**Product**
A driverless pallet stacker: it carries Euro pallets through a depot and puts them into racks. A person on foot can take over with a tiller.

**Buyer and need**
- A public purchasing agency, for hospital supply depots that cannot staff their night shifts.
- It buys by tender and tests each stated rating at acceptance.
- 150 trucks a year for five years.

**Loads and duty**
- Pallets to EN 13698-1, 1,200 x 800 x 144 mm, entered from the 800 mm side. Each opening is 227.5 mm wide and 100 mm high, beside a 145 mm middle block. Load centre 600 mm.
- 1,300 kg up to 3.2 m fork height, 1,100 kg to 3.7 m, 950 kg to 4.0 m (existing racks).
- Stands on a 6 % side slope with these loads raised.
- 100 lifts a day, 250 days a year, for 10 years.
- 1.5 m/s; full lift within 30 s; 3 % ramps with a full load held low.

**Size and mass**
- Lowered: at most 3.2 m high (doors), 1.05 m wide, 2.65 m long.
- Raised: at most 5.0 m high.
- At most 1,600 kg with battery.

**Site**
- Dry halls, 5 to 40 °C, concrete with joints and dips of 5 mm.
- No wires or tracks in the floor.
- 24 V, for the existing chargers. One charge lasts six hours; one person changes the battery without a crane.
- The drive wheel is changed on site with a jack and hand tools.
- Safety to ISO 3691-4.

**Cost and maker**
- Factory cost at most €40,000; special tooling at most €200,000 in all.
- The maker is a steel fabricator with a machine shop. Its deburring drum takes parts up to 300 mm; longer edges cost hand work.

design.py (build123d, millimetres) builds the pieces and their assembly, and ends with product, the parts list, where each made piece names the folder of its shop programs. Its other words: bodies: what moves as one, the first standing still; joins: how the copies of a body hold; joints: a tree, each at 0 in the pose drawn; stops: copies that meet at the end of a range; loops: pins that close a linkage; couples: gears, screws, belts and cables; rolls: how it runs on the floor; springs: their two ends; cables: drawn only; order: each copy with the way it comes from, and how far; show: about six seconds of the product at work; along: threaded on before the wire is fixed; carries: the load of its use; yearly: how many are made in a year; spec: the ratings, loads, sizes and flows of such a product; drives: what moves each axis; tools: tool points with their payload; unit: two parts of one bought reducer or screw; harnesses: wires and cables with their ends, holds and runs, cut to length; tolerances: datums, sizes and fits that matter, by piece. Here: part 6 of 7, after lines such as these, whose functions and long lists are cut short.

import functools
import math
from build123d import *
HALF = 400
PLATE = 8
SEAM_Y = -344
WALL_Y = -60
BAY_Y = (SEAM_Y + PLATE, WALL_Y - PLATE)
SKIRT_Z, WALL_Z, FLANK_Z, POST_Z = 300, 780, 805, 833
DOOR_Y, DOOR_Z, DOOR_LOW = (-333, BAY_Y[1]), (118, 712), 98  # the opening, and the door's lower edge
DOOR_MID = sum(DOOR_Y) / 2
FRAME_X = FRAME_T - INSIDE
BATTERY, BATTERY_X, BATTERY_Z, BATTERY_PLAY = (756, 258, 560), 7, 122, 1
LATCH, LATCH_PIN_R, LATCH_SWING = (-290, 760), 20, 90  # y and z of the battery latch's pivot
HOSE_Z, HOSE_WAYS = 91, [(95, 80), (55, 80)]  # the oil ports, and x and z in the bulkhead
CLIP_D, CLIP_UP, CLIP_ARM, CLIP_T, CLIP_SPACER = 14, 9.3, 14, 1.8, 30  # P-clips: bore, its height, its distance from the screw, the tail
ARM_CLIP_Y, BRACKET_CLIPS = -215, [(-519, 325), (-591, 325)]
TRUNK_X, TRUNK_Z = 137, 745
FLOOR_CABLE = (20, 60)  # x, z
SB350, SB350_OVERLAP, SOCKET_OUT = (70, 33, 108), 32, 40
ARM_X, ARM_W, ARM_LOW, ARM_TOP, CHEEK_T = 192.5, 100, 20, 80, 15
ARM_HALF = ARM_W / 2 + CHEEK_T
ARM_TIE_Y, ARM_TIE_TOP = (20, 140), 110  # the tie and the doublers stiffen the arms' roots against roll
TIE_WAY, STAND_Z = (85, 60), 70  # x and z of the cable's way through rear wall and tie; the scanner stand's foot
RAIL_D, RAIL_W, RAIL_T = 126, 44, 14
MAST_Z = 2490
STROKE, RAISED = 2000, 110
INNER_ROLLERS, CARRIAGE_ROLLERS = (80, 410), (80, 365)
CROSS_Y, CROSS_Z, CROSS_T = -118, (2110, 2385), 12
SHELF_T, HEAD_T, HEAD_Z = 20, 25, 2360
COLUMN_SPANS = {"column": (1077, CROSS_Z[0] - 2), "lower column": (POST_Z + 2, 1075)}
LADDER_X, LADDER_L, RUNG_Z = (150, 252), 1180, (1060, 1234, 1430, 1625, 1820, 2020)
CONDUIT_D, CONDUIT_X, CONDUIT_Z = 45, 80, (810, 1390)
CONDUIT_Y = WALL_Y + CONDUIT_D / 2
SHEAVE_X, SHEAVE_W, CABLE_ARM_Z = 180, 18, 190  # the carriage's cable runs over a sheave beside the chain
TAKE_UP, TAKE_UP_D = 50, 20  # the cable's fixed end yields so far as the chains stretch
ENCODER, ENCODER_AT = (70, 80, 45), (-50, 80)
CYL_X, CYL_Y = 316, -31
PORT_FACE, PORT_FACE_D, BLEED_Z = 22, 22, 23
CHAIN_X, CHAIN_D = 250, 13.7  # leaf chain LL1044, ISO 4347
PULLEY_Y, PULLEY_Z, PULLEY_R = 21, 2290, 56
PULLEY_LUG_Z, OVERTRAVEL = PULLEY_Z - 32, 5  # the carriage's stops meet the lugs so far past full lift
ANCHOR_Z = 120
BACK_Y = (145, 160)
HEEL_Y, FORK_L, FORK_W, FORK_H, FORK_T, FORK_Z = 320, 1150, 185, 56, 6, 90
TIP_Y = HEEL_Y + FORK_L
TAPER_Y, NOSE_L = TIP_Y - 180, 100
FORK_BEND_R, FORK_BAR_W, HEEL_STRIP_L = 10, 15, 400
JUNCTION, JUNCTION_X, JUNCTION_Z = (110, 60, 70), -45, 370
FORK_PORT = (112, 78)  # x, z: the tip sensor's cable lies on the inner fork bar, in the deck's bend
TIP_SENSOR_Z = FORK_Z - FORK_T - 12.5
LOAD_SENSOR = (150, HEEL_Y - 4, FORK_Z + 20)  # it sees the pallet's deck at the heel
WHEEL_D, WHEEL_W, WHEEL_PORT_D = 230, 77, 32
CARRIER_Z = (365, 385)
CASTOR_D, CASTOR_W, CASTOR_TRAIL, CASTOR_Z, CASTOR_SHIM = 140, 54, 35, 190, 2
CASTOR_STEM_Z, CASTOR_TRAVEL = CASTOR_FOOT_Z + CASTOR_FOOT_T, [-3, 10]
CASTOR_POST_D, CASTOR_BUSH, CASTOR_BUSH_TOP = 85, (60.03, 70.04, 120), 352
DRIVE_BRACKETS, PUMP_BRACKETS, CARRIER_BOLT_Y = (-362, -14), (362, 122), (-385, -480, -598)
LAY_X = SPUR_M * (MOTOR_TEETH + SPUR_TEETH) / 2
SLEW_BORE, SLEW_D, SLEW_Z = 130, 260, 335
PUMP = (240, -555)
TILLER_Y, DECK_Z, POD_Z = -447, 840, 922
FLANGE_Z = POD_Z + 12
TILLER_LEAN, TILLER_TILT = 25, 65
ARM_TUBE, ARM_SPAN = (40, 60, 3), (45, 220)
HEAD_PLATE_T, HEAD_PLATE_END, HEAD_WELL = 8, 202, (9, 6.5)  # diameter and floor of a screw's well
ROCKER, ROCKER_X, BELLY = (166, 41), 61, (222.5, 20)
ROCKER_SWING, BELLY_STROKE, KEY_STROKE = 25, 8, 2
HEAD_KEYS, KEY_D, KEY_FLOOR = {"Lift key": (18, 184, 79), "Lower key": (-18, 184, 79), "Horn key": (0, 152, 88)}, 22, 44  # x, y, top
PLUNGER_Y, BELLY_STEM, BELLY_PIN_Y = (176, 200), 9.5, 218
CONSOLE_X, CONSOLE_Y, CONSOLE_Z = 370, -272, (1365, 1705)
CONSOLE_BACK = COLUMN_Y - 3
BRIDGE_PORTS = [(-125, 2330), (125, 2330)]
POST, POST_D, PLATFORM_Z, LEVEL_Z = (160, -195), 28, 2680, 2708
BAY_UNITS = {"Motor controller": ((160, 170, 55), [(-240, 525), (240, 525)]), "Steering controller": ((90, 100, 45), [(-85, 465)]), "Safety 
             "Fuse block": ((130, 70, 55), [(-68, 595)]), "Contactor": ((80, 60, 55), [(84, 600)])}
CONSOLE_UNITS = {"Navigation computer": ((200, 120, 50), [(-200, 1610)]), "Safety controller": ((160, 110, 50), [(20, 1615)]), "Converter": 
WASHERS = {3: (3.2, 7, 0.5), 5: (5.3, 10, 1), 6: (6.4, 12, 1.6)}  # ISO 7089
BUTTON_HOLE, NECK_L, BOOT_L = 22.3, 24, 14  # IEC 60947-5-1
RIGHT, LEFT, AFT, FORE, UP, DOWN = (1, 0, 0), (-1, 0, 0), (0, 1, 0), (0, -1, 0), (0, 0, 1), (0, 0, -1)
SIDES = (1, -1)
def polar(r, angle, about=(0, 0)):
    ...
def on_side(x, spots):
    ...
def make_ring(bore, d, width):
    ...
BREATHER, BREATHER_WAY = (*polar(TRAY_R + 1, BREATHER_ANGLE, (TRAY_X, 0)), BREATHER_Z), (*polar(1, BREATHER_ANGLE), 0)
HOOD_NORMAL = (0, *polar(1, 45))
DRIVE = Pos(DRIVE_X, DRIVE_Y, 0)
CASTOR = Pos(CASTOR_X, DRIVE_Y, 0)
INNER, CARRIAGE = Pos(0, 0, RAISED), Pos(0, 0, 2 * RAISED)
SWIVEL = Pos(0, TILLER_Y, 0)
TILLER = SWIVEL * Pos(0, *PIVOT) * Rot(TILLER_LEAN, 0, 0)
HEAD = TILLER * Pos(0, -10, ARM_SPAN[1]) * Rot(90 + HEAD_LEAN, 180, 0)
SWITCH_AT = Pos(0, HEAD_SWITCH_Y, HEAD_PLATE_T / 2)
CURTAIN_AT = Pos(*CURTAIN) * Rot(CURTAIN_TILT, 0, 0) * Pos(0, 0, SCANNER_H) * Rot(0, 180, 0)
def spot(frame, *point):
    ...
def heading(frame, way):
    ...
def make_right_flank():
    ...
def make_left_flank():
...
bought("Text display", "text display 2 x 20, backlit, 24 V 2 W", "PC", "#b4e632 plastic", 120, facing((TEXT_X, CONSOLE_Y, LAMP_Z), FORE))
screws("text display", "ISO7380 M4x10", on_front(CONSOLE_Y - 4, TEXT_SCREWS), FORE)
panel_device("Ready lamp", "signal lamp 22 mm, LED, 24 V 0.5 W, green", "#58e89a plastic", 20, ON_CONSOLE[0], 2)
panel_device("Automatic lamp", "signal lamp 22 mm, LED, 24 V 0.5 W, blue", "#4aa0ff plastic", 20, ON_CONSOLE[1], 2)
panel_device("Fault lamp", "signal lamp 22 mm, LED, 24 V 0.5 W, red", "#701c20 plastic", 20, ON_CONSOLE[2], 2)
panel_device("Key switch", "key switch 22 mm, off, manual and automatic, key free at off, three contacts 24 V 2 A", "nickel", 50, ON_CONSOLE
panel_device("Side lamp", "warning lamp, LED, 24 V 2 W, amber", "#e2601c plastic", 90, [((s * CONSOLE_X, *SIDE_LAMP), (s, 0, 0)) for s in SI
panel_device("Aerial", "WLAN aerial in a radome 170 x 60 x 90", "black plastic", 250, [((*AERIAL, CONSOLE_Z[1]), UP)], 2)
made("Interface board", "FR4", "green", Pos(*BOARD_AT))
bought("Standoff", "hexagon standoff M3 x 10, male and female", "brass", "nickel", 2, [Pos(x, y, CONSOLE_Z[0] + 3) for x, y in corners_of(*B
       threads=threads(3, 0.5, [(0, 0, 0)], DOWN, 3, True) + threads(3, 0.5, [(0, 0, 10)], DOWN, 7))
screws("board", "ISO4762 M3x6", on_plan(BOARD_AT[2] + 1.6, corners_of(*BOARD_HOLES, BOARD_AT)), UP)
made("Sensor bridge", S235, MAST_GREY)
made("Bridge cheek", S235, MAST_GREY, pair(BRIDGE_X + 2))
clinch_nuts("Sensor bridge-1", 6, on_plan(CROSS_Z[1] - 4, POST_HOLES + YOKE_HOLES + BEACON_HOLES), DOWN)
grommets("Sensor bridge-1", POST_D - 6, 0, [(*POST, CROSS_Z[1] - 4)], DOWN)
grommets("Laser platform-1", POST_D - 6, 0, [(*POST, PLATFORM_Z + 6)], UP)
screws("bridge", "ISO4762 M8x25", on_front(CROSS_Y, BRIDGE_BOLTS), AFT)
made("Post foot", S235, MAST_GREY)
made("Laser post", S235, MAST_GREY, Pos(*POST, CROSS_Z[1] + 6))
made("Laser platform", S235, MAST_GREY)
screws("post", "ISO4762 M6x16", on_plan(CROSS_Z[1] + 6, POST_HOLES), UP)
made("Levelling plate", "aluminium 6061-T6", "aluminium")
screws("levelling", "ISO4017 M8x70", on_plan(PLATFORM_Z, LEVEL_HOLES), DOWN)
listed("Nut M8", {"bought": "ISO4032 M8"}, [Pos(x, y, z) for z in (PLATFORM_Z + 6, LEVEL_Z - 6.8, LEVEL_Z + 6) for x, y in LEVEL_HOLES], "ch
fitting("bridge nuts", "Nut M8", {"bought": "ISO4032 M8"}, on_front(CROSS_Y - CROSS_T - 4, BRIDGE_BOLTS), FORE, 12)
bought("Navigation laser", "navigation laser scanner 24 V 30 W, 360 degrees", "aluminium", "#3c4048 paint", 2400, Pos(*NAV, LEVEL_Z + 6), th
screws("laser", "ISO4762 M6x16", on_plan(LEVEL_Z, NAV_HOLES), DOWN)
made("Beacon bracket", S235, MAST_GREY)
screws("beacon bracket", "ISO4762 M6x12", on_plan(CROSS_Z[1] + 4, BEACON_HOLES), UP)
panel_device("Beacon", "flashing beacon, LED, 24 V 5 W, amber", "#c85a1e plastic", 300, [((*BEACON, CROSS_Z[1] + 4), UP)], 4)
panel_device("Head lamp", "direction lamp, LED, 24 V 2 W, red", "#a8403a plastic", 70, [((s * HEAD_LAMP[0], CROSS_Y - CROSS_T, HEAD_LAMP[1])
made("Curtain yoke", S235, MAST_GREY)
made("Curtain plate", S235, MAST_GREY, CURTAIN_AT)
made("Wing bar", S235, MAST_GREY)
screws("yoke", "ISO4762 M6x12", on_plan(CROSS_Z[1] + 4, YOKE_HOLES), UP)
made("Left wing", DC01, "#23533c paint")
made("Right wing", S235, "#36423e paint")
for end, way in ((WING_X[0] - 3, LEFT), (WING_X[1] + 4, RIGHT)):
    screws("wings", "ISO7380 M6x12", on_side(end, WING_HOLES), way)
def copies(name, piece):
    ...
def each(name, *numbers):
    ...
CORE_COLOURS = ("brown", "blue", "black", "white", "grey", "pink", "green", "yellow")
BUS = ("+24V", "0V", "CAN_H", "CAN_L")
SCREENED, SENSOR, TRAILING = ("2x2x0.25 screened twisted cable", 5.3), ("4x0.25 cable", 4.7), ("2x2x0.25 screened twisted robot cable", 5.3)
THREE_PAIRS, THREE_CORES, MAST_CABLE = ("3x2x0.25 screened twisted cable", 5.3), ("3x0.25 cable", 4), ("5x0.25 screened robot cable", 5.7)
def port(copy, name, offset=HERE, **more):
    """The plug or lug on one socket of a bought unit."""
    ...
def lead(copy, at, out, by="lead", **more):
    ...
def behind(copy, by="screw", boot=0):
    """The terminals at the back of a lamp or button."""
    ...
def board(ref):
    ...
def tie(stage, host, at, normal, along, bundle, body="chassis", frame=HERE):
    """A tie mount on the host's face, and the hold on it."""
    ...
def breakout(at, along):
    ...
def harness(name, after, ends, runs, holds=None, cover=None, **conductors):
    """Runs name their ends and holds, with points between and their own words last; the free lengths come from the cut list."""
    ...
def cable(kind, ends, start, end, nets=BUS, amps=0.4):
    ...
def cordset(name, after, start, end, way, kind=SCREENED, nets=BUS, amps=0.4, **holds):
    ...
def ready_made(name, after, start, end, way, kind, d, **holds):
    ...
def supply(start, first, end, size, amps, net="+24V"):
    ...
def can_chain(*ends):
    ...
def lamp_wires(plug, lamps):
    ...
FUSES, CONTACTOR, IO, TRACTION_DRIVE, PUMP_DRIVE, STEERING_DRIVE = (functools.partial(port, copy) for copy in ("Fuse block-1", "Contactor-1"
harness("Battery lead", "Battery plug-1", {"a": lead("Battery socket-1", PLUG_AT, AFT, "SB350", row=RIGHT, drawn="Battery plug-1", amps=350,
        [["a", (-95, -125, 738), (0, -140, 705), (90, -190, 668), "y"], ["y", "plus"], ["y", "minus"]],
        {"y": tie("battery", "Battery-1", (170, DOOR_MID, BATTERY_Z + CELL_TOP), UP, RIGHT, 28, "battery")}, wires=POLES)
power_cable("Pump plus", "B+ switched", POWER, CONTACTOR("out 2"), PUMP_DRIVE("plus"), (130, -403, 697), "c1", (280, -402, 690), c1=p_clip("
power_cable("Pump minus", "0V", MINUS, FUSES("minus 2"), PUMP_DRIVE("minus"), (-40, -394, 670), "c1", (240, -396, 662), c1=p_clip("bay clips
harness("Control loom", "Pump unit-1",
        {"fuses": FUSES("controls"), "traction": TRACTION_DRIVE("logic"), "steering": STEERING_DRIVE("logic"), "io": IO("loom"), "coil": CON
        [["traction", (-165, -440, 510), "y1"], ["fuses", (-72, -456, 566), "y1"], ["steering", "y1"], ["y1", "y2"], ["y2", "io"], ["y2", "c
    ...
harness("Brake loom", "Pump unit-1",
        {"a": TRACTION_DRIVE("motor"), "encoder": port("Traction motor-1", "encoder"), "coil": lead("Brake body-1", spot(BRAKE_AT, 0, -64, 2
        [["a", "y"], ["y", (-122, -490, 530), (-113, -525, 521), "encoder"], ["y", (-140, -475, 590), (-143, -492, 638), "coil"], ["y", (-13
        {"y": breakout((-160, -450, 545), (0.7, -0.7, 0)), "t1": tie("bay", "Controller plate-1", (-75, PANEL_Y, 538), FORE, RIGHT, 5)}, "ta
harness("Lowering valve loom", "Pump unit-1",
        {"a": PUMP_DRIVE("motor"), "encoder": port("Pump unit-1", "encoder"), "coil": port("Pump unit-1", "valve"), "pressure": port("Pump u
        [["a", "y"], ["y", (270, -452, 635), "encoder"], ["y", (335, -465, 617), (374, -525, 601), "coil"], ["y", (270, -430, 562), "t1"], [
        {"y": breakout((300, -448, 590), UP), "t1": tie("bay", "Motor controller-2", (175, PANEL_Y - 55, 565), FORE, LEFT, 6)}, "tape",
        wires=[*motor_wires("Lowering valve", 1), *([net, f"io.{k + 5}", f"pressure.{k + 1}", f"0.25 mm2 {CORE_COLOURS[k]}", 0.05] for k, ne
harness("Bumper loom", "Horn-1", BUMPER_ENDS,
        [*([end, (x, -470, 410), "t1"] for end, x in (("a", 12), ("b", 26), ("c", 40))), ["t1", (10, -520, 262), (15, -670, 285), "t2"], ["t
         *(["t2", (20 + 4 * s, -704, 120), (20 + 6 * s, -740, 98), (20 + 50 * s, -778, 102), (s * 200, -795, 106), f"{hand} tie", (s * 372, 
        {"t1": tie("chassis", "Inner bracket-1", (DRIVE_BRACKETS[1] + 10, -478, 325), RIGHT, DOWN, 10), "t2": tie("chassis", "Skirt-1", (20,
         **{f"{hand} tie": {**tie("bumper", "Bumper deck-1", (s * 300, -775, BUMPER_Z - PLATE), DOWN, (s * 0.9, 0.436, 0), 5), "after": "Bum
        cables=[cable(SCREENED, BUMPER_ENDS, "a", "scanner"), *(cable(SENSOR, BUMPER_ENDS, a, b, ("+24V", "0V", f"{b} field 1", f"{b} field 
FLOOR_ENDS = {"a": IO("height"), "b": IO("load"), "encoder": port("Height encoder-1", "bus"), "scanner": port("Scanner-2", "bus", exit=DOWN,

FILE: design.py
harness("Floor loom", "Horn-1", FLOOR_ENDS,
        [["a", (66, -468, 400), (30, -400, 310), "t1"], ["b", (84, -468, 400), (36, -400, 310), "t1"], ["t1", (20, -385, 110), (20, -345, 60), (60, -280, 58), "arm", (100, -130, 59), (TIE_WAY[0], BAY_Y[1], TIE_WAY[1]), "y"],
         ["y", (90, -5, 80), (97, 14, 112), "t2"], ["t2", "encoder"], ["y", *((TIE_WAY[0], y, TIE_WAY[1]) for y in ARM_TIE_Y), (84, 190, 72), "scanner"]],
        {"t1": tie("chassis", "Bulkhead-1", (20, SEAM_Y, 220), FORE, DOWN, 9), "t2": tie("chassis", "Arm tie-1", (85, 54, ARM_TIE_TOP), UP, (-0.6, 0.8, 0), 5.3), "y": breakout((TIE_WAY[0], -42, TIE_WAY[1]), AFT),
         "arm": tie("chassis", "Arm cheek-2", (ARM_X - ARM_HALF, DOOR_MID, FLOOR_CABLE[1]), LEFT, AFT, 9)},
        cables=[cable(SCREENED, FLOOR_ENDS, "a", "encoder", amps=0.1), cable(SCREENED, FLOOR_ENDS, "b", "scanner")])
for hand, s, (x, z), y, clip in zip(("right", "left"), SIDES, HOSE_WAYS, (PUMP[1] + 22, PUMP[1] - 22), BRACKET_CLIPS):
    ready_made(f"{hand.title()} lift hose", "Burst valve-1", port("Pump unit-1", hand), lead(each("Burst valve")[s < 0], (s * CYL_X, CYL_Y - PORT_FACE - 25, HOSE_Z), FORE, "fitting"),
               [(85, y, 560), "c1", (x - 5, y + 20, 170), (x, -420, z + 7), (x, -335, z), (x + s * 30, -250, HOSE_Z - 1), "c2", (s * (CYL_X - 30), -190, HOSE_Z)], "hydraulic hose DN8 215 bar", 14,
               c1=p_clip("hose clips", (PUMP_BRACKETS[1] - 10, *clip), LEFT, (0, -s, 0), CLIP_SPACER), c2=p_clip("hose clips", (s * ARM_X, ARM_CLIP_Y, ARM_TOP), UP, FORE))

# Tiller
cordset("Tiller cable", "@tiller base", IO("tiller"), port("Head switch-1", "bus", SWITCH_AT), [(62, -478, 540), (105, -482, 690), (112, -420, 752), (85, -372, 752), "t1", (-8, -395, 752), (-6, TILLER_Y + 13, 800), (0, TILLER_Y + 14, 930), (0, TILLER_Y + 32, 1005), spot(TILLER, 0, 12, 60), spot(TILLER, 0, 10, ARM_SPAN[1] - 10), "t2"],
        TRAILING, t1=tie("bracket", "Tiller bracket-1", (26, SEAM_Y - 10, 750), FORE, LEFT, 5.3), t2={**tie("tiller", "Head plate-1", (0, 60, HEAD_PLATE_T / 2), UP, AFT, 5.3, "tiller", HEAD), "after": "@tiller arm"})
cordset("Angle sensor cable", "@tiller base", IO("angle"), lead("Angle sensor-1", (0, TILLER_Y - 46, 812), FORE), [(25, -495, 540), (5, -530, 770)], SENSOR, ("+24V", "0V", "Angle 1", "Angle 2"), 0.1)
cordset("Tilt sensor cable", "@tiller base", IO("tilt"), lead("Tilt sensor-1", (16, TILLER_Y + 7, FLANGE_Z + 6), DOWN), [(76, -480, 545), (50, -492, 660), (16, TILLER_Y - 6, 770), (12, TILLER_Y + 5, 850)],
        ("4x0.25 robot cable", 4.7), ("+24V", "0V", "Drive zone 1", "Drive zone 2"), 0.05)
cordset("Pod stop cable", "@tiller base", IO("stop"), behind("Pod stop-1"), [(86, -475, 540), (94, -470, 760)], SENSOR, ("Test 1", "Pod stop 1", "Test 2", "Pod stop 2"), 0.05)

# Trunk to the console, and the console
SAFETY, COMPUTER = (functools.partial(port, copy) for copy in ("Safety controller-1", "Navigation computer-1"))
TRUNK_ENDS = {"fuses": FUSES("console"), "io": IO("bus"), "converter": port("Converter-1", "in"), "safety": SAFETY("bus"),
              "relay": FUSES("key"), "key": port("Key switch-1", "contacts"), "mode": SAFETY("mode")}
harness("Trunk", "@console", TRUNK_ENDS,
        [["fuses", (10, -372, 685), (110, -368, 690), "y1"], ["relay", (-10, -364, 694), (108, -361, 700), "y1"], ["io", (112, -468, 530), (132, -440, 620), (TRUNK_X, -408, 695), "y1"],
         ["y1", (TRUNK_X, -340, TRUNK_Z), (110, -200, TRUNK_Z - 5), (CONDUIT_X, -75, TRUNK_Z - 3), (CONDUIT_X, CONDUIT_Y, CONDUIT_Z[0]), (CONDUIT_X, CONDUIT_Y, CONDUIT_Z[1]), (CONDUIT_X, -62, 1445), (85, -88, 1475), "t1", {"cover": "tape"}],
         ["t1", (125, -112, 1525), (160, -112, 1572), "safety"], ["t1", (120, -90, 1540), "converter"], ["t1", "mode"], ["t1", (105, -115, 1508), (190, -190, 1470), "key", {"cover": "tape"}]],
        {"y1": breakout((TRUNK_X, -375, 728), (0, 0.7, 0.7)), "t1": tie("console", "Console base-1", (88, CONSOLE_BACK, 1488), FORE, UP, 10)},
        wires=[*supply("fuses", 1, "converter", 2.5, 5), ["Key feed", "relay.1", "key.1", "0.5 mm2 red", 0.2], ["Key on", "key.2", "relay.2", "0.5 mm2 orange", 0.2],
               *([net, f"mode.{k + 1}", f"key.{k + 3}", f"0.25 mm2 {CORE_COLOURS[k]}", 0.05] for k, net in enumerate(("Test 1", "Manual", "Test 2", "Automatic")))],
        cables=[cable(THREE_PAIRS, TRUNK_ENDS, "io", "safety", ("Enable 1", "0V", "Enable 2", "0V", *BUS[2:]), 0.05)])
harness("Console loom", "@console", {"converter": port("Converter-1", "out"), "safety": SAFETY("loom"), "computer": COMPUTER("loom"), "board": board("J1"), "display": port("Display-1", "loom")},
        [["converter", (235, -100, 1420), "t1"], ["t1", (140, -170, 1400), (110, -200, 1540), "display"], ["t1", "t2"], ["t2", (-35, -95, 1440), "safety"], ["t2", (-125, -95, 1450), "computer"], ["t2", (-80, -135, 1415), "board"]],
        {"t1": tie("console", "Console base-1", (180, -125, CONSOLE_Z[0] + 3), UP, LEFT, 7), "t2": tie("console", "Console base-1", (10, -125, CONSOLE_Z[0] + 3), UP, LEFT, 7)}, "tape",
        wires=[*supply("converter", 1, "computer", 0.75, 2.5), *supply("converter", 3, "safety", 0.75, 0.8), *supply("converter", 5, "board", 0.34, 0.8, "+24V>VIN"), *supply("converter", 7, "display", 0.5, 0.4)],
        cables=can_chain("safety", "computer", "board"))
harness("Lamp loom", "@console", {"board": board("J2"), "ready": behind("Ready lamp-1"), "auto": behind("Automatic lamp-1"), "fault": behind("Fault lamp-1"),
                                  "right": behind("Side lamp-1"), "left": behind("Side lamp-2")},
        [["board", "y1"], ["y1", (-185, -205, 1470), "ready"], ["y1", (-140, -205, 1470), "auto"], ["y1", (-230, -150, 1505), "left"], ["y1", (-110, -175, 1475), (-20, -180, 1400), "t1"],
         ["t1", (130, -200, 1430), "fault"], ["t1", (250, -160, 1420), (305, -125, 1510), "right"]],
        {"y1": breakout((-170, -185, 1445), UP), "t1": tie("console", "Console base-1", (60, -180, CONSOLE_Z[0] + 3), UP, RIGHT, 5)}, "tape",
        wires=lamp_wires("board", ("ready", "auto", "fault", "right", "left")))
cordset("Text display cable", "@console", board("J6"), port("Text display-1", "bus"), [(-95, -165, 1440), (-40, -195, 1458)], SENSOR, amps=0.1)
ready_made("Display cable", "@console", COMPUTER("display"), port("Display-1", "data"), [(-205, -190, 1602), (-205, -240, 1604)], "USB cable", 4)
ready_made("Aerial lead", "@console", COMPUTER("aerial"), behind("Aerial-1", "lead"), [(-280, -178, 1614), (-238, -192, 1640)], "coax", 2.8)
for k, (hand, s) in enumerate(zip(("right", "left"), SIDES)):
    cordset(f"{hand.title()} column cable", "@console", port(f"Button station-{k + 1}", "bus", after=f"Button station-{k + 1}"), SAFETY(hand),
            [(s * 376, -32, 1420), (s * 352, -52, 1470), (s * 340, -75, 1481), (s * 335, -125, 1440), (s * 320, -145, 1385), "t1", (s * 230, -150, 1420), (20 + s * 120, -165, 1520), (20 + s * 55, -165, 1575)], ("8x0.25 cable", 6),
            ("+24V", "Test 1", f"{hand} stop 1", "Test 2", f"{hand} stop 2", "Reset", "Pause", "Start"), 0.05, t1=tie("console", "Console base-1", (s * 285, -145, CONSOLE_Z[0] + 3), UP, (-s, 0, 0), 6))

# Mast head and carriage
TAPED = {"cover": "tape"}
UNDER_BRIDGE = (-125, CROSS_Y - 6, BRIDGE_PORTS[0][1])
MAST_ENDS = {"computer": COMPUTER("laser"), "safety": SAFETY("curtain"), "forks": SAFETY("forks"), "board": {**board("J4"), "fitted_in_place": True}, "laser": port("Navigation laser-1", "bus"), "curtain": port("Curtain scanner-1", "bus", exit=heading(CURTAIN_AT, UP), row=heading(CURTAIN_AT, AFT)),
             "carriage": port("Junction box-1", "mast", fitted_in_place=True), "head_r": behind("Head lamp-1", "lead", BOOT_L), "head_l": behind("Head lamp-2", "lead", BOOT_L), "beacon": behind("Beacon-1")}
harness("Mast loom", "@console", MAST_ENDS,
        [["computer", (-85, -165, 1650), (100, -150, 1650), "y"], ["safety", "y"], ["forks", "y"], ["board", (-150, -140, 1440), (60, -140, 1445), (145, -130, 1520), "y", TAPED], ["y", "r1", "r2", "t1", TAPED],
         ["t1", (135, -90, 2285), (125, -124, 2328), (150, -185, 2345), (*POST, 2400), "laser"], ["t1", (175, -100, 2250), (285, -78, 2250), "head_r", TAPED], ["t1", (110, -104, 2268), "t2", TAPED],
         ["y", (190, -150, 1830), spot(TENSIONER, 0, -6, -50), spot(TENSIONER, 0, 0, 0), "g1", *on_side(SHEAVE_X, [polar(PULLEY_R, a, (PULLEY_Y, PULLEY_Z + RAISED)) for a in (180, 135, 90, 45, 0)]), "g2", *(spot(CARRIAGE, x, 85, z) for x, z in ((140, 135), (-10, 205))), "carriage"],
         ["t2", (-200, -95, 2270), (-285, -78, 2240), "head_l", TAPED], ["t2", (-100, -92, 2318), UNDER_BRIDGE, (-170, -195, 2325), (-297, -222, 2308), (-350, -218, 2318), "beacon", TAPED],
         ["t2", (-95, -90, 2312), UNDER_BRIDGE, (-115, -200, 2295), (-98, -280, 2298), (-92, -290, 2380), "curtain"]],
        {"y": tie("console", "Console base-1", (160, CONSOLE_BACK, 1685), FORE, UP, 14), **{f"r{k - 4}": tie("mast", f"Ladder rung-{k}", (172, WALL_Y, RUNG_Z[k - 1]), FORE, UP, 13) for k in (5, 6)},
         "t1": tie("mast", "Mast crossmember-1", (155, CROSS_Y, 2200), AFT, UP, 13), "t2": tie("mast", "Mast crossmember-1", (-20, CROSS_Y, 2290), AFT, LEFT, 8),
         **{f"g{k + 1}": {"by": f"Cable gland-{k + 1}", "at": spot(gland, 0, 0, 9), "along": UP} for k, gland in enumerate(GLANDS)}},
        wires=lamp_wires("board", ("head_r", "head_l", "beacon")),
        cables=[cable(SCREENED, MAST_ENDS, "computer", "laser", ("+24V", "0V", "Data +", "Data -"), 1.3), cable(SCREENED, MAST_ENDS, "safety", "curtain"),
                cable(MAST_CABLE, MAST_ENDS, "forks", "carriage", ("+24V", "0V", "right tip", "left tip", "Load"), 0.1)])
for k, (hand, s) in enumerate(zip(("right", "left"), SIDES)):
    on_bar = lambda y, out=0: spot(CARRIAGE, s * (FORK_PORT[0] + out), y, FORK_PORT[1] - 1.5)
    cordset(f"{hand.title()} tip cable", "Junction box-1", lead(f"Tip sensor-{k + 1}", spot(FORKS[k], 0, TIP_Y - 46, TIP_SENSOR_Z), FORE, "M12 4"), port("Junction box-1", hand, fitted_in_place=True),
            [spot(FORKS[k], -s * 10, TIP_Y - NOSE_L - 20, TIP_SENSOR_Z), on_bar(TAPER_Y, 3), "g1", "g2", "g3", on_bar(BACK_Y[1] + HEEL_STRIP_L), on_bar(HEEL_Y), on_bar(BACK_Y[1] + 30), on_bar(BACK_Y[0]), spot(CARRIAGE, s * 112, 122, 105), "t1"], THREE_CORES, ("+24V", "0V", f"{hand} tip"), 0.05,
            t1=tie("carriage", "Carriage back-1", (s * 100, BACK_Y[0], 170), FORE, UP, 4, "carriage", CARRIAGE),
            **{f"g{n + 1}": {"by": "glue", "on": f"Fork bar-{2 + k}", "at": on_bar(y, 3), "along": FORE} for n, y in enumerate((1250, 925, 600))})
cordset("Load sensor cable", "Junction box-1", lead("Load sensor-1", spot(PLACES["Load sensor"][0], 0, 0, -45), FORE), port("Junction box-1", "load", fitted_in_place=True),
        [spot(CARRIAGE, LOAD_SENSOR[0], BACK_Y[0], LOAD_SENSOR[2]), spot(CARRIAGE, 146, 122, 135), "t1"], THREE_CORES, ("+24V", "0V", "Load"), 0.05,
        t1=tie("carriage", "Carriage back-1", (135, BACK_Y[0], 200), FORE, UP, 4, "carriage", CARRIAGE))


# ---------------------------------------------------------------- joins

def joined(how, these, *those):
    """Joins each of these to one of those, in turn."""
    lists = [each(item) if isinstance(item, str) else item for item in (these, *those)]
    return [[lists[0][k % len(lists[0])], others[k % len(others)], how] for others in lists[1:] for k in range(max(len(lists[0]), len(others)))]


def twice(name):
    return [copy for copy in each(name) for _ in SIDES]


weld, press = functools.partial(joined, "weld"), functools.partial(joined, "press")
FLANKS, STUBS = ["Right flank-1", "Left flank-1"], each("Roller stub")
JOINS = [
    *weld(FLANKS, "Rear wall", "Skirt", "Flank strip", "Cylinder seat"), *weld("Flank strip", "Skirt"), *weld("Right flank", "Bulkhead", "Battery stop"), *weld("Door frame", "Left flank", "Bulkhead", "Rear wall", "Skirt"),
    *weld("Cylinder seat", "Rear wall", each("Arm cheek", 1, 4)), *weld("Battery ledge", ["Bulkhead-1", "Rear wall-1"]),
    *weld("Outer bracket", "Bulkhead"), *weld("Inner bracket", "Bulkhead", "Skirt"),
    *weld("Arm bar", "Bulkhead", "Rear wall"), *weld("Arm cheek", twice("Arm bar"), twice("Arm nose")), *weld("Arm tie", each("Arm cheek", 2, 3), "Scanner stand"),
    *weld("Arm doubler", "Arm bar", "Arm tie", "Rear wall"), *weld("Battery door", "Door hook", "Door lug"),
    *weld("Bumper band", "Bumper sole", "Bumper deck"), *weld(each("Bumper block", 1, 2), "Bumper sole", "Bumper deck"), *weld("Guard post", twice("Guard fin"), ["Bumper sole-1"] * 4 + ["Bumper deck-1"] * 4),
    *weld("Hood roof", "Scanner hood", each("Bumper block", 3, 4)),
    *weld("Outer rail", "Mast cheek", "Mast lug", "Column lug"), *weld("Mast cheek", "Mast crossmember", "Mast shelf"), *weld("Mast shelf", "Mast crossmember", each("Ladder stile", 1)),
    *weld("Mast tie", each("Mast lug", 3, 4), "Ladder stile", "Conduit"), *weld("Ladder rung", each("Ladder stile", 1), each("Ladder stile", 2)),
    *weld("Cylinder barrel", "Cylinder foot", "Cylinder neck"), *weld("Inner rail", "Rail nose", "Inner head", "Inner tie", STUBS[:4]), *weld("Pulley lug", "Inner head", STUBS[8:]), *weld("Sheave lug", "Inner head"),
    *weld("Head gusset", "Inner rail", "Inner head"),
    *weld("Carriage back", "Carriage side", "Anchor lug", "Fork", "Fork bar", "Fork gusset"), *weld("Carriage side", "Anchor lug", "Carriage stop", STUBS[4:8]), *weld("Sensor lug", ["Fork-1"]),
    *weld("Fork", "Fork tip", "Fork gusset"), *weld("Fork bar", twice("Fork")), *weld("Heel strip", "Fork bar", twice("Fork")), *weld("Hood side", "Carriage hood"),
    *weld("Castor post", "Pump carrier", "Castor flange"), *weld("Castor stem", "Castor foot"), *press("Castor bush", "Castor post"),
    *weld("Tiller housing", "Tiller bracket", "Swivel stop"), *weld("Tiller spindle", "Tiller cheek", "Swivel dog"), *weld("Tiller arm", "Tiller lug", "Head plate"),
    *weld("Console rib", "Console base"), *weld("Bridge cheek", "Sensor bridge"), *weld("Laser post", "Post foot", "Laser platform"), *weld("Curtain yoke", "Curtain plate", "Wing bar"),
    *press("Roller axle", "Bogie plate", each("Bogie plate", 2, 1, 4, 3)), *press("Roller bearing outer ring", twice("Load roller")), *press("Roller bearing inner ring", twice("Roller axle")),
    *press("Mast roller hub", STUBS[:8]), *press("Pulley bearing inner ring", STUBS[8:]), *press("Pulley bearing outer ring", "Chain pulley"), *press("Door frame", "Dowel 6x20"),
    *press("Cylinder gland", "Wiper", "Rod seal"),  # the rod seal is folded into its groove, where its lips hold it
    *press("Wheel bearing outer ring", ["Gear case-1", "Case cover-1"]), *press("Wheel bearing inner ring", "Wheel shaft"), *press("Gear case", "Pinion bearing outer ring", "Dowel 5x20", "Wheel seal"),
    *press("Pinion bearing inner ring", "Bevel pinion"), *press("Motor seal", "Ring gear"),
    *press("Swivel bush", "Tiller housing"), *press("Tiller spindle", "Dowel 6x55"), *press("Tiller cheek", "Dowel 12x24"), *press("Tiller lug", "Pivot bush", "Dowel 6x50"),
    *press("Rocker hub", "Rocker shaft"), *press("Belly pin", "Belly plunger", "Belly button"), *press("Dowel 5x80", "Belly button"), *press("Key relay", "Fuse block"),
    *FITTING_JOINS,
    *joined("snap", each("Circlip 35") + ["Circlip 17-1", *each("Circlip 20"), "Circlip 60-1"], STUBS + ["Traction rotor-1", "Steering shaft-1", "Steering sensor shaft-1", "Tiller spindle-1"]),
    *joined("snap", "Battery plug", "Battery socket"), *joined("glue", "Mast tag", ["Outer rail-2"]), *joined("glue", "Notice plate", "Mast guard"), *joined("glue", "Top cover", "Cowl"),
]


# ---------------------------------------------------------------- order of assembly

def put(what, way, travel, *numbers):
    return {"put": [what] if what[0] == "@" else each(what, *numbers) if isinstance(what, str) else what, "from": way, "travel": travel}


def put_pair(what, travel, *numbers, way=1):
    """Right and left copies in turn, each from its own side."""
    return [put([copy], (way * SIDES[k % 2], 0, 0), travel) for k, copy in enumerate(each(what, *numbers))]


def group(name, first, *steps):
    return {"group": name, "steps": [{"put": [first] if isinstance(first, str) else first}, *steps]}


def fix(*joints):
    return [step for joint in joints for step in FASTENINGS[joint]]


def fix_from(joint, onward):
    """Screws that come down a shaft or past a rim before they go in."""
    return [{"put": step["put"], "path": [tuple(Vector(step["from"]) * step["travel"]), *onward]} for step in FASTENINGS[joint]]


def rings(name, k):
    return [f"{name} inner ring-{k}", f"{name} outer ring-{k}"]


def arm_steps(k):
    return [group(f"arm {k}", f"Arm bar-{k}", *put_pair("Arm cheek", 20, 2 * k - 1, 2 * k), put("Arm nose", AFT, 40, k)), put(f"@arm {k}", DOWN, 70)]


def bogie_steps(k):
    rollers = [group(f"roller {n}", f"Load roller-{n}", put(rings("Roller bearing", 2 * n - 1), RIGHT, 20), put(rings("Roller bearing", 2 * n), LEFT, 20), put("Roller axle", RIGHT, 100, n),
                     *put_pair("Roller shim", 12, 2 * n - 1, 2 * n)) for n in (2 * k - 1, 2 * k)]
    return [*rollers, group(f"bogie {k}", f"Bogie plate-{2 * k}", *(put("@" + r["group"], RIGHT, 10) for r in rollers), put("Bogie plate", RIGHT, 10, 2 * k - 1)),
            put(f"@bogie {k}", UP, 90), put("Bogie pin", (SIDES[k - 1], 0, 0), 135, k), *fix(BOGIE_BODIES[k - 1])]


def roller_steps(*numbers):
    return [step for k in numbers for way in [(SIDES[(k - 1) % 2], 0, 0)]
            for step in (put([f"Mast roller hub-{k}", f"Mast roller-{k}"], way, 35), put("Circlip 35", way, 12, k), put("Pad shim", way, 14, k), put("Thrust pad", way, 14, k), *fix(f"thrust pad {k}"))]


def cylinder_steps(k):
    return [group(f"ram {k}", f"Ram-{k}", put("Ram guide", DOWN, 30, k)),
            group(f"gland {k}", f"Cylinder gland-{k}", put("Rod seal", UP, 25, k), put("Wiper", UP, 10, k), put("Gland seal", DOWN, 28, k)),
            group(f"cylinder {k}", f"Cylinder barrel-{k}", put("Cylinder foot", DOWN, 12, k), put("Cylinder neck", UP, 20, k), put(f"@ram {k}", UP, HEAD_Z), put(f"@gland {k}", UP, 340), *fix(f"bleed {k}")),
            put(f"@cylinder {k}", UP, MAST_Z)]


def anchor_steps(*numbers):
    return [step for k in numbers for step in (group(f"anchor {k}", f"Chain anchor-{k}", put("Chain pin", RIGHT, 34, k), {"put": [f"Split pin-{k}"], "in_place": "opened"}, put("Nut M16", DOWN, 58, 2 * k - 1)),
                                               put(f"@anchor {k}", UP, 45), put("Nut M16", DOWN, 22, 2 * k))]


def unit_steps(units):
    return [step for name in units for step in (put(name, FORE, 30), *fix(name))]


ORDER = [
    # Chassis weldment, load rollers, bumper and scanners
    {"put": ["Bulkhead-1"]}, put("Right flank", RIGHT, 20), put("Rear wall", AFT, 70), put("Door frame", LEFT, 20), put("Left flank", LEFT, 20), *arm_steps(1), *arm_steps(2),
    put("Arm tie", DOWN, 100), put("Arm doubler", UP, 40), put("Battery ledge", UP, 720), put("Battery stop", LEFT, 20), put("Cylinder seat", DOWN, 20),
    put("Scanner stand", UP, 60), put("Outer bracket", FORE, 20), put("Inner bracket", FORE, 20), put("Skirt", FORE, 300), *put_pair("Flank strip", 20), *fix("Skirt-1", "chassis ties"), *bogie_steps(1), *bogie_steps(2),
    group("bumper", "Bumper sole-1", put("Bumper block", UP, 10, 1, 2), put("Bumper band", UP, 10), put("Guard post", UP, 10, 1, 2, 3, 4), put("Guard fin", UP, 60), put("Guard post", UP, 10, 5, 6, 7, 8),
          put("Bumper deck", UP, 10), *put_pair("Side sensor", 60), *fix("side sensors", "bumper ties")),
    put("@bumper", FORE, 280), *fix("bumper"), put("Scanner spacer", FORE, 10), put(["Scanner-1", "Scanner window-1"], FORE, 150), *fix("front scanner"),
    group("hood", "Hood roof-1", put("Bumper block", DOWN, 10, 3, 4), put("Scanner hood", DOWN, 10)), put("@hood", FORE, 170), *fix("hood"),
    put(["Scanner-2", "Scanner window-2"], AFT, 20), *fix("load scanner"), put("Height encoder", UP, 60), *fix("encoder"),
    # Gearbox and drive unit
    group("pinion shaft", "Bevel pinion-1", put(rings("Pinion bearing", 1), UP, 100), put("Pinion spacer", UP, 90), put(rings("Pinion bearing", 2), UP, 60), put("Key 6x6x20", heading(LAY, RIGHT), 8, 1)),

    group("case cover", "Case cover-1", put("Bearing shim", LEFT, 22), put("Wheel bearing outer ring", LEFT, 22, 2), put("Cover seal", LEFT, 8), *fix("drain")),  # a taper bearing comes apart: its cup is pressed into the cover on the bench
    group("gearbox", "Gear case-1", put(rings("Wheel bearing", 1), RIGHT, 90), put("Wheel seal", LEFT, 12), put("Dowel 5x20", UP, 12), put("Pinion shim", UP, 105, 1), put("@pinion shaft", UP, 135),
          put("Pinion shim", UP, 45, 2), put("Bearing retainer", UP, 45), *fix("retainer"), put("Spur wheel", UP, 45),
          put("Pinion nut", UP, 14), put("Wheel shaft", LEFT, 120), put("Crown shim", RIGHT, 80), {"put": ["Key 8x7x56-1"], "path": [[0, 8, 0], [80, 0, 0]]}, put("Crown wheel", RIGHT, 80),
          put("Wheel bearing inner ring", RIGHT, 20, 2), put("End washer", RIGHT, 10), *fix("shaft end"), put("@case cover", RIGHT, 32), *fix("case cover"), put("Drive wheel", LEFT, 45), *fix("wheel"),
          put("Breather", BREATHER_WAY, 11), put("Case lid", UP, 14), *fix("case lid", "filler"), put("Ring gear", UP, 10), put("Motor seal", UP, 14)),
    group("traction motor", ["Traction motor-1", "Traction rotor-1"], put("Key 5x5x18", RIGHT, 8), put("Motor pinion", DOWN, 42), put("Circlip 17", DOWN, 16), put("Key 6x6x20", RIGHT, 8, 2),
          put(["Brake body-1", "Brake armature-1", "Brake disc-1"], UP, 100), *fix("brake"), put(["Speed encoder-1", "Speed encoder hub-1"], UP, 50), *fix("speed encoder")),
    group("castor strut", "Castor foot-1", put("Castor stem", UP, 10), put("Castor spring", UP, 145)),
    group("castor unit", "Pump carrier-1", put("Castor post", DOWN, 10), put("Castor flange", DOWN, 16), put("Castor bush", DOWN, 135),
          put("@castor strut", DOWN, 150), put("Castor stop screw", UP, 190),  # a press holds the spring while these go in
          *(put([shim], DOWN, 10) for shim in each("Castor shim")[::-1]), put(["Castor plate-1", "Castor fork-1", "Castor wheel-1"], DOWN, 10), *fix("castor")),
    group("drive unit", "Drive carrier-1", put(["Slewing outer ring-1", "Slewing inner ring-1"], DOWN, 10), *fix("outer ring"), put(["Steering motor-1", "Steering shaft-1"], UP, 90), *fix("steering motor"),
          put(["Steering sensor-1", "Steering sensor shaft-1"], UP, 90), *fix("steering sensor"), *(put("Key 6x6x20", heading(p, RIGHT), 8, 3 + k) for k, p in enumerate(STEER_PINIONS)),
          put("Steering pinion", DOWN, 32), put("Circlip 20", DOWN, 8), put("@gearbox", DOWN, 40), *fix("inner ring"), put("@traction motor", UP, 150), *fix("motor")),
    put("@drive unit", UP, 820), put("@castor unit", UP, 820), *fix("carrier", "hose clips"),
    group("controllers", "Controller plate-1", *unit_steps(BAY_UNITS), put("Key relay", FORE, 16), *fix("bay ties")), put("@controllers", UP, 420), *fix("controller plate"),
    put("Battery socket", FORE, 72), *fix("socket", "Bulkhead-1", "Rear wall-1", "bay clips"), put("Pump unit", UP, 420), *fix("pump"), put("Horn", UP, 15),
    *[step for copy in each("Cowl bracket") for step in (group(copy.lower(), copy, *fix(copy)), put(f"@{copy.lower()}", UP, 20))], *fix("cowl brackets"),
    # Mast
    group("outer mast", "Mast crossmember-1", put("Mast shelf", AFT, 10), *put_pair("Mast cheek", 10), put("Outer rail", AFT, 10), put("Mast lug", FORE, 10), put("Column lug", FORE, 10), put("Mast tie", FORE, 10),
          put("Conduit", AFT, 10), put("Ladder stile", AFT, 50), put("Ladder rung", FORE, 10), *fix("Conduit-1", "Mast crossmember-1")),
    put("@outer mast", AFT, 80), *fix_from("mast", [(0, -60, 0), (0, 0, FLANK_Z)]), *cylinder_steps(1), *cylinder_steps(2), put("Burst valve", FORE, 25),
    *put_pair("Barrel clamp", 30), *fix("barrel clamps"), *anchor_steps(1, 2),
    *[group(f"fork {k}", f"Fork-{k}", put("Heel strip", DOWN, 55, 2 * k - 1, 2 * k), put("Fork bar", DOWN, 45, 2 * k - 1, 2 * k), put("Fork tip", DOWN, 30, k)) for k in (1, 2)],
    group("carriage", "Carriage back-1", put("Carriage side", FORE, 10), *put_pair("Roller stub", 16, 5, 6, 7, 8), put("Anchor lug", FORE, 130), put("@fork 1", AFT, 10), put("@fork 2", AFT, 10), put("Fork gusset", UP, 370),
          put("Carriage stop", FORE, 40), put("Sensor lug", AFT, 30), put("Load sensor", AFT, 40), put("Sensor nut", FORE, 30, 3),
          *roller_steps(5, 6, 7, 8), *anchor_steps(3, 4), *fix("carriage ties"), put("Tip sensor", AFT, 50), put("Sensor nut", FORE, 35, 1, 2), put("Junction box", FORE, 20), *fix("junction"),
          put("Cable arm", FORE, 10), *fix("cable arm"), put("Cable gland", UP, 12, 2)),
    *[group(f"pulley {k}", f"Chain pulley-{k}", put(rings("Pulley bearing", k), (-s, 0, 0), 28)) for k, s in zip((1, 2), SIDES)],
    group("inner mast", "Inner head-1", put("Inner rail", AFT, 70), put("Rail nose", UP, 10), *put_pair("Head gusset", 12), put("Inner tie", FORE, 20), put("Pulley lug", DOWN, 10), put("Sheave lug", DOWN, 10), *put_pair("Roller stub", 16, 1, 2, 3, 4), *put_pair("Roller stub", 16, 9, 10, way=-1),
          *roller_steps(1, 2, 3, 4), {"put": ["@pulley 1"], "path": [[-32, 0, 0], [0, 0, -150]]}, put("@pulley 2", RIGHT, 35), *put_pair("Circlip 35", 12, 9, 10, way=-1),
          put("Cable sheave", LEFT, 10), put("Sheave bush", LEFT, 22), *fix("sheave"), put("@carriage", DOWN, 560)),
    put("@inner mast", UP, MAST_Z), *fix("rams"), put("Top pad shim", UP, 30), put("Top pad", UP, 60), *fix("top pads", "mast ties"), put("Mast tag", AFT, 10),
    put("Tension spring", AFT, 40), put("Tension sleeve", DOWN, 110), put("Cable gland", UP, 12, 1),
    group("carriage hood", "Carriage hood-1", *put_pair("Hood side", 10)), put("@carriage hood", HOOD_NORMAL, 240), *fix("carriage hood"),
    # Battery
    *[{"put": [f"Bed roller stud-{k + 1}", f"Bed roller-{k + 1}"], "path": [tuple(Vector(heading(frame, UP)) * 100), (0, 0, FLANK_Z)]} for k, frame in enumerate(BED)],
    put("Battery", LEFT, 800), *fix("battery ties"), put("Battery plug", AFT, SB350_OVERLAP + 4),
    put("Dowel 6x20", RIGHT, 14), {"put": ["Battery latch-1"], "turn": {"at": (FRAME_X, *LATCH), "axis": RIGHT, "angle": 85}, "path": [[12, 0, 0]]},
    put("Latch washer", RIGHT, 10), put("Latch shim", RIGHT, 10), put("Latch screw", RIGHT, 24),
    group("door", "Battery door-1", put("Door hook", RIGHT, 10), put("Door lug", RIGHT, 10), put("Data plate", LEFT, 10), put("Rivet 3x4", LEFT, 10), put("Door lock", LEFT, 18), put("Lock nut", RIGHT, 14)),
    {"put": ["@door"], "turn": {"at": [-HALF, DOOR_MID, DOOR_LOW], "axis": FORE, "angle": 2}, "path": [[0, 0, 24], [-30, 0, 0]]},
    {"put": ["Lock tongue-1"], "path": [[14, 0, 0], [0, 0, 130]]}, *fix_from("tongue", [(10, 0, 0), (0, 0, 130)]),
    # Columns, mast head and console
    *[group(f"column {k}", f"{hand} column-1", *fix(f"{hand} column-1"), put("Button station", (-s, 0, 0), 20, k), *(FASTENINGS[name][k - 1] for name in ("Column stop", "Reset button", "Pause button", "Start button")))
      for k, hand, s in zip((1, 2), ("Right", "Left"), SIDES)],
    *[group(f"lower column {k + 1}", copy, *fix(copy)) for k, copy in enumerate(("Right lower column-1", "Left lower column-1"))],
    *[put(f"@{cover} {k + 1}", (s, 0, 0), 95) for cover in COLUMN_SPANS for k, s in enumerate(SIDES)], *fix("columns", "Head lamp"),
    group("laser post", "Post foot-1", put("Laser post", UP, 10), put("Laser platform", UP, 10), *fix("Laser platform-1", "levelling"), put("Nut M8", UP, 66, 1, 2, 3, 4), put("Nut M8", UP, 52, 5, 6, 7, 8)),
    group("laser", "Levelling plate-1", put("Navigation laser", UP, 10), *fix("laser")),
    group("yoke", "Curtain yoke-1", put("Curtain plate", heading(CURTAIN_AT, FORE), 10), put("Wing bar", UP, 10), put(["Curtain scanner-1", "Scanner window-3"], heading(CURTAIN_AT, FORE), 10), *fix("curtain scanner")),
    group("bridge", "Sensor bridge-1", *put_pair("Bridge cheek", 10), *fix("Sensor bridge-1")),
    put("@bridge", FORE, 10), *fix("bridge"), *fix_from("bridge nuts", [(0, 0, -80)]),
    put("@laser post", UP, 10), *fix("post"), put("@laser", UP, 50), put("Nut M8", UP, 40, 9, 10, 11, 12), put("Beacon bracket", UP, 10), *fix("beacon bracket", "Beacon"),
    put("@yoke", UP, 20), *fix("yoke"), put("Left wing", LEFT, 10), put("Right wing", RIGHT, 10), *fix("wings"),
    group("console", "Console base-1", put("Console rib", FORE, 10), *fix("Console base-1"), *unit_steps(CONSOLE_UNITS), put("Standoff", UP, 6), put("Interface board", UP, 10), *fix("board", "console ties")),
    put("@console", FORE, 20), *fix("console"),
    group("console front", "Console cover-1", *fix("Console cover-1"), put("Console fascia", FORE, 70), put(["Display-1", "Display glass-1"], FORE, 36), *fix("display"), put("Text display", FORE, 26),
          *fix("text display", "Ready lamp", "Automatic lamp", "Fault lamp", "Key switch", "Side lamp")),
    put("@console front", FORE, 215), *fix("console cover"), group("console top", "Console lid-1", *fix("Aerial")),
    # Tiller
    group("spindle", "Tiller spindle-1", put("Tiller cheek", UP, 10), put("Swivel dog", FORE, 12), put(["Gas spring tube-1", "Gas spring rod-1"], UP, 160), put("Strut spacer", DOWN, 95, 3, 4), put("Dowel 6x55", RIGHT, 60),
          put("Tilt sensor", AFT, 50), *fix("tilt sensor")),
    group("tiller base", "Tiller bracket-1", put("Tiller housing", UP, 14), put("Swivel stop", UP, 12), put("Swivel bush", UP, 28, 1), put("Swivel bush", DOWN, 28, 2), put("@spindle", UP, 125), put("Circlip 60", DOWN, 30),
          put(["Angle sensor-1", "Angle sensor ring-1"], DOWN, 30), *fix("angle sensor", "sensor collar", "bracket ties")),
    put("@tiller base", FORE, 10), *fix("tiller bracket"), put("Cover spacer", UP, 40), group("pod", "Tiller pod-1", *fix("Pod stop")), put("@pod", UP, 180), *fix("pod"),
    group("tiller arm", "Tiller arm-1", *put_pair("Tiller lug", 10), put("Head plate", heading(HEAD, AFT), 35), *put_pair("Pivot bush", 10),
          put([f"{piece}-1" for piece in ("Head switch", "Rocker hub", "Belly plunger", *HEAD_KEYS)], heading(HEAD, UP), 10), *fix("head switch", "tiller ties")),
    put("@tiller arm", UP, 80), put("Tiller pin", RIGHT, 80), *fix("tiller pin"), *put_pair("Dowel 12x24", 20), put("Strut spacer", FORE, 40, 1, 2), put("Dowel 6x50", RIGHT, 60),
    group("belly button", "Belly button-1", put("Dowel 5x80", heading(HEAD, FORE), 22)), put("@belly button", heading(HEAD, AFT), 48), put("Belly pin", RIGHT, 50),
    put("Upper head shell", heading(HEAD, UP), 95), put("Lower head shell", heading(HEAD, DOWN), 45), *fix("head"),
    put("Rocker shaft", RIGHT, 150), *put_pair("Travel rocker", 16, way=-1), *fix("rockers"),
    {"put": ["Right knuckle shell-1"], "path": [[12, 0, 0], [0, 0, 40], [60, 0, 0]]}, put("Left knuckle shell", LEFT, 60), *fix("knuckle"),
    # Covers
    group("cowl", "Cowl-1", put("Top cover", UP, 10)), put("@cowl", FORE, 400), *fix("cowl"), put("@console top", UP, 40), *fix("console lid"),
    group("lid", "Battery lid-1", *fix("Battery lid-1"), *(put([f"Hinge fixed leaf-{k}", f"Hinge lid leaf-{k}"], UP, 10) for k in (1, 2)), *fix("lid leaves")),
    {"put": ["@lid"], "path": [[0, -3, 0], [0, 0, 70]]}, *fix("fixed leaves"), put("Lid tray", UP, 10), *fix_from("tray", [(0, 0, 60)]),
    put("Column hook", FORE, 12), put("Mast guard", FORE, 10), *fix("guard"), put("Notice plate", FORE, 10), put("Marker cone", UP, 20),
]


# ---------------------------------------------------------------- axes

def joint(name, kind, on, frame, at=(0, 0, 0), axis=UP, moves=None, **more):
    return {"name": name, "type": kind, "on": on, "moves": moves or name, "at": spot(frame, *at), "axis": heading(frame, axis), **more}


LIFT = [-RAISED, STROKE - RAISED]
JOINTS = [
    joint("steering", "hinge", "chassis", DRIVE, (0, 0, SLEW_Z + 15), moves="gearbox", range=[-90, 90]),
    *[joint(name, "hinge", "chassis", frame, (0, 0, CARRIER_Z[1])) for name, frame in zip(STEER_PINION_BODIES, STEER_PINIONS)],
    joint("drive wheel", "hinge", "gearbox", WHEEL, (0, 0, LAY_X)),
    joint("layshaft", "hinge", "gearbox", LAY, (0, 0, 220)),
    joint("traction rotor", "hinge", "gearbox", DRIVE, (0, 0, SLEW_Z)),
    joint("lift", "slide", "chassis", INNER, (0, RAIL_D / 2, INNER_ROLLERS[1]), moves="inner mast", range=LIFT),
    joint("carriage", "slide", "inner mast", CARRIAGE, (0, RAIL_D / 2, CARRIAGE_ROLLERS[1]), range=[LIFT[0], LIFT[1] + OVERTRAVEL]),
    *[joint(f"mast roller {k + 1}", "hinge", STUB_BODIES[k // 2], frame, (0, 0, 15)) for k, frame in enumerate(ROLLERS)],
    *[joint(name, "hinge", "inner mast", frame, (0, 0, 15)) for name, frame in zip(PULLEY_BODIES, PULLEYS)],
    joint("cable sheave", "hinge", "inner mast", SHEAVE, (0, 0, SHEAVE_W / 2)),
    *[joint(name, "hinge", "chassis", frame, axis=RIGHT, range=[-5, 5], holds_by="load") for name, frame in zip(BOGIE_BODIES, BOGIES)],  # the floor, and no stop, sets this range
    *[joint(name, "hinge", BOGIE_BODIES[k // 2], frame) for k, (name, frame) in enumerate(zip(ROLLER_BODIES, AXLES))],

    joint("castor strut", "slide", "chassis", CASTOR, (0, 0, CASTOR_BUSH_TOP - CASTOR_BUSH[2] / 2), range=CASTOR_TRAVEL, holds_by="load"),
    joint("castor swivel", "hinge", "castor strut", CASTOR, (0, 0, 165), moves="castor fork"),
    joint("castor wheel", "hinge", "castor fork", CASTOR, (0, CASTOR_TRAIL, CASTOR_D / 2), RIGHT),
    joint("tiller swivel", "hinge", "chassis", SWIVEL, (0, 0, 880), moves="tiller base", range=[-90, 90], holds_by="hand"),
    joint("tiller tilt", "hinge", "tiller base", TILLER, axis=RIGHT, moves="tiller", range=[0, TILLER_TILT], holds_by="hand"),  # the gas spring swings it back up and holds it on its stop
    joint("gas spring tube", "hinge", "tiller base", STRUT, axis=RIGHT),
    joint("gas spring rod", "slide", "gas spring tube", STRUT, (0, 0, 75), range=[-38, 1]),
    joint("travel rocker", "hinge", "tiller", HEAD, (0, *ROCKER), RIGHT, range=[-ROCKER_SWING, ROCKER_SWING], holds_by="hand"),
    joint("belly button", "slide", "tiller", HEAD, (0, sum(PLUNGER_Y) / 2, BELLY[1]), FORE, range=[0, BELLY_STROKE], holds_by="hand"),
    *[joint(name.lower(), "slide", "tiller", HEAD, (x, y, KEY_FLOOR + 5), DOWN, range=[0, KEY_STROKE], holds_by="hand") for name, (x, y, _) in HEAD_KEYS.items()],
    joint("cable tensioner", "slide", "chassis", TENSIONER, (0, 0, 95), range=[0, TAKE_UP]),
    *[joint(name, "hinge", "chassis", frame, (0, 0, 6.5)) for name, frame in zip(BED_BODIES, BED)],
    joint("battery", "slide", "chassis", HERE, (BATTERY_X, DOOR_MID, BATTERY_Z), RIGHT, range=[-BATTERY_PLAY, BATTERY_PLAY], lifts_off=True),  # its play on the rollers; unlatched, it rolls right out
    joint("battery latch", "hinge", "chassis", LATCH_AT, (0, 0, PLATE / 2), range=[0, LATCH_SWING], holds_by=["Latch washer-1", "Battery latch-1"]),
    joint("battery lid", "hinge", "chassis", HINGES[0], axis=LEFT, range=[0, 60], after={"marker cone": 600}, holds_by=["Hinge fixed leaf-1", "Hinge lid leaf-1"]),
    joint("marker cone", "slide", "battery lid", HERE, spot(CONE, 0, 0, 60), (0.8, 0, 0.6), range=[0, 600], loose=True),
]


def chain(s):
    x, z = s * CHAIN_X, PULLEY_Z + RAISED
    over = [["inner mast", (x, *polar(PULLEY_R + 0.2, a, (PULLEY_Y, z))), (0, *polar(1, a - 90))] for a in (180, 135, 90, 45, 0)]
    return {"d": CHAIN_D, "finish": "blackened steel", "through": [["chassis", (x, PULLEY_Y - PULLEY_R, CROSS_Z[0] + 85), UP], *over, ["carriage", (x, PULLEY_Y + PULLEY_R, ANCHOR_Z + 85 + 2 * RAISED), DOWN]]}


DRAW_WIRE = {"d": 1, "finish": "stainless steel", "through": [["chassis", (*ENCODER_AT, ARM_TIE_TOP + ENCODER[2]), UP], ["carriage", (*ENCODER_AT, JUNCTION_Z - JUNCTION[1] / 2 + 2 * RAISED), UP]]}


if __name__ == "__main__":
    assembly = Compound(children=[
        *copies("Right flank", make_right_flank()),  # Right flank
        *copies("Left flank", make_left_flank()),  # Left flank
        *copies("Door frame", make_door_frame()),  # Door frame
        *copies("Skirt", make_skirt()),  # Skirt
        *copies("Flank strip", make_flank_strip()),  # Flank strip
        *copies("Bulkhead", make_bulkhead()),  # Bulkhead
        *copies("Rear wall", make_rear_wall()),  # Rear wall
        *copies("Grommet 30x8", make_grommet(30, 8)),  # Grommet 30x8
        *copies("Port plug", make_blind_grommet(WHEEL_PORT_D, PLATE)),  # Port plug
        *copies("Grommet 40x8", make_grommet(40, 8)),  # Grommet 40x8
        *copies("Battery ledge", make_battery_ledge()),  # Battery ledge
        *copies("Bed roller stud", make_bed_roller_stud()),  # Bed roller stud
        *copies("Bed roller", make_bed_roller()),  # Bed roller
        *copies("Battery stop", make_battery_stop()),  # Battery stop
        *copies("Battery latch", make_battery_latch()),  # Battery latch
        *copies("Latch washer", make_ring(10.5, 20, 0.5)),  # Latch washer
        *copies("Latch shim", make_ring(10.1, 20, 1.5)),  # Latch shim
        *copies("Latch screw", make_shoulder_screw(10)),  # Latch screw
        *copies("Dowel 6x20", make_dowel(6, 20)),  # Dowel 6x20
        *copies("Outer bracket", make_outer_bracket()),  # Outer bracket
        *copies("Inner bracket", make_inner_bracket()),  # Inner bracket
        *copies("Cylinder seat", make_cylinder_seat()),  # Cylinder seat
        *copies("Arm bar", make_arm_bar()),  # Arm bar
        *copies("Arm cheek", make_arm_cheek()),  # Arm cheek
        *copies("Arm nose", make_arm_nose()),  # Arm nose
        *copies("Arm tie", make_arm_tie()),  # Arm tie
        *copies("Arm doubler", make_arm_doubler()),  # Arm doubler
        *copies("Scanner stand", make_scanner_stand()),  # Scanner stand
        *copies("Battery", make_battery()),  # Battery
        *copies("Battery socket", make_battery_socket()),  # Battery socket
        *copies("Battery plug", make_battery_plug()),  # Battery plug
        *copies("Cap screw M6x12", make_screw("ISO4762 M6x12")),  # Cap screw M6x12
        *copies("Battery door", make_battery_door()),  # Battery door
        *copies("Door hook", make_door_hook()),  # Door hook
        *copies("Door lug", make_door_lug()),  # Door lug
        *copies("Data plate", make_data_plate()),  # Data plate
        *copies("Rivet 3x4", make_rivet()),  # Rivet 3x4
        *copies("Door lock", make_door_lock()),  # Door lock
        *copies("Lock nut", make_nut(22, 27, 5)),  # Lock nut
        *copies("Lock tongue", make_lock_tongue()),  # Lock tongue
        *copies("Washer M6", make_ring(*WASHERS[6])),  # Washer M6
        *copies("Bogie pin", make_bogie_pin()),  # Bogie pin
        *copies("Set screw M6x20", make_set_screw(6, 20)),  # Set screw M6x20
        *copies("Bogie plate", make_bogie_plate()),  # Bogie plate
        *copies("Roller axle", make_roller_axle()),  # Roller axle
        *copies("Roller shim", make_ring(20.1, 28, 1.5)),  # Roller shim
        *copies("Load roller", make_load_roller()),  # Load roller
        *copies("Roller bearing inner ring", make_bearing_inner("6204")),  # Roller bearing inner ring
        *copies("Roller bearing outer ring", make_bearing_outer("6204")),  # Roller bearing outer ring
        *copies("Bumper sole", make_bumper_sole()),  # Bumper sole
        *copies("Bumper deck", make_bumper_deck()),  # Bumper deck
        *copies("Bumper band", make_bumper_band()),  # Bumper band
        *copies("Guard fin", make_guard_fin()),  # Guard fin
        *copies("Guard post", make_guard_post()),  # Guard post
        *copies("Bumper block", make_bumper_block()),  # Bumper block
        *copies("Scanner hood", make_scanner_hood()),  # Scanner hood
        *copies("Hood roof", make_hood_roof()),  # Hood roof
        *copies("Scanner", make_scanner()),  # Scanner
        *copies("Curtain scanner", make_scanner()),  # Curtain scanner
        *copies("Scanner window", make_scanner_window()),  # Scanner window
        *copies("Scanner spacer", make_scanner_spacer()),  # Scanner spacer
        *copies("Side sensor", make_side_sensor()),  # Side sensor
        *copies("Button screw M5x16", make_screw("ISO7380 M5x16")),  # Button screw M5x16
        *copies("Hexagon bolt M12x25", make_screw("ISO4017 M12x25")),  # Hexagon bolt M12x25
        *copies("Cap screw M6x55", make_screw("ISO4762 M6x55")),  # Cap screw M6x55
        *copies("Cap screw M6x16", make_screw("ISO4762 M6x16")),  # Cap screw M6x16
        *copies("Outer rail", make_outer_rail()),  # Outer rail
        *copies("Top pad", make_top_pad()),  # Top pad
        *copies("Top pad shim", make_ring(6.1, 12, 0.5)),  # Top pad shim
        *copies("Countersunk screw M6x30", make_screw("ISO10642 M6x30")),  # Countersunk screw M6x30
        *copies("Mast cheek", make_mast_cheek()),  # Mast cheek
        *copies("Mast crossmember", make_mast_crossmember()),  # Mast crossmember
        *copies("Mast shelf", make_mast_shelf()),  # Mast shelf
        *copies("Mast tie", make_mast_tie()),  # Mast tie
        *copies("Mast lug", make_mast_lug()),  # Mast lug
        *copies("Column lug", make_column_lug()),  # Column lug
        *copies("Ladder stile", make_ladder_stile()),  # Ladder stile
        *copies("Ladder rung", make_ladder_rung()),  # Ladder rung
        *copies("Conduit", make_conduit()),  # Conduit
        *copies("End bush 39", make_end_bush(39)),  # End bush 39
        *copies("Grommet 40x12", make_grommet(40, 12)),  # Grommet 40x12
        *copies("Cap screw M12x30", make_screw("ISO4762 M12x30")),  # Cap screw M12x30
        *copies("Right column", make_right_column()),  # Right column
        *copies("Clinch nut M6", make_clinch_nut(6)),  # Clinch nut M6
        *copies("Right lower column", make_right_lower_column()),  # Right lower column
        *copies("Left column", make_left_column()),  # Left column
        *copies("Left lower column", make_left_lower_column()),  # Left lower column
        *copies("Column hook", make_column_hook()),  # Column hook
        *copies("Mast tag", make_mast_tag()),  # Mast tag
        *copies("Button screw M6x12", make_screw("ISO7380 M6x12")),  # Button screw M6x12
        *copies("Mast guard", make_mast_guard()),  # Mast guard
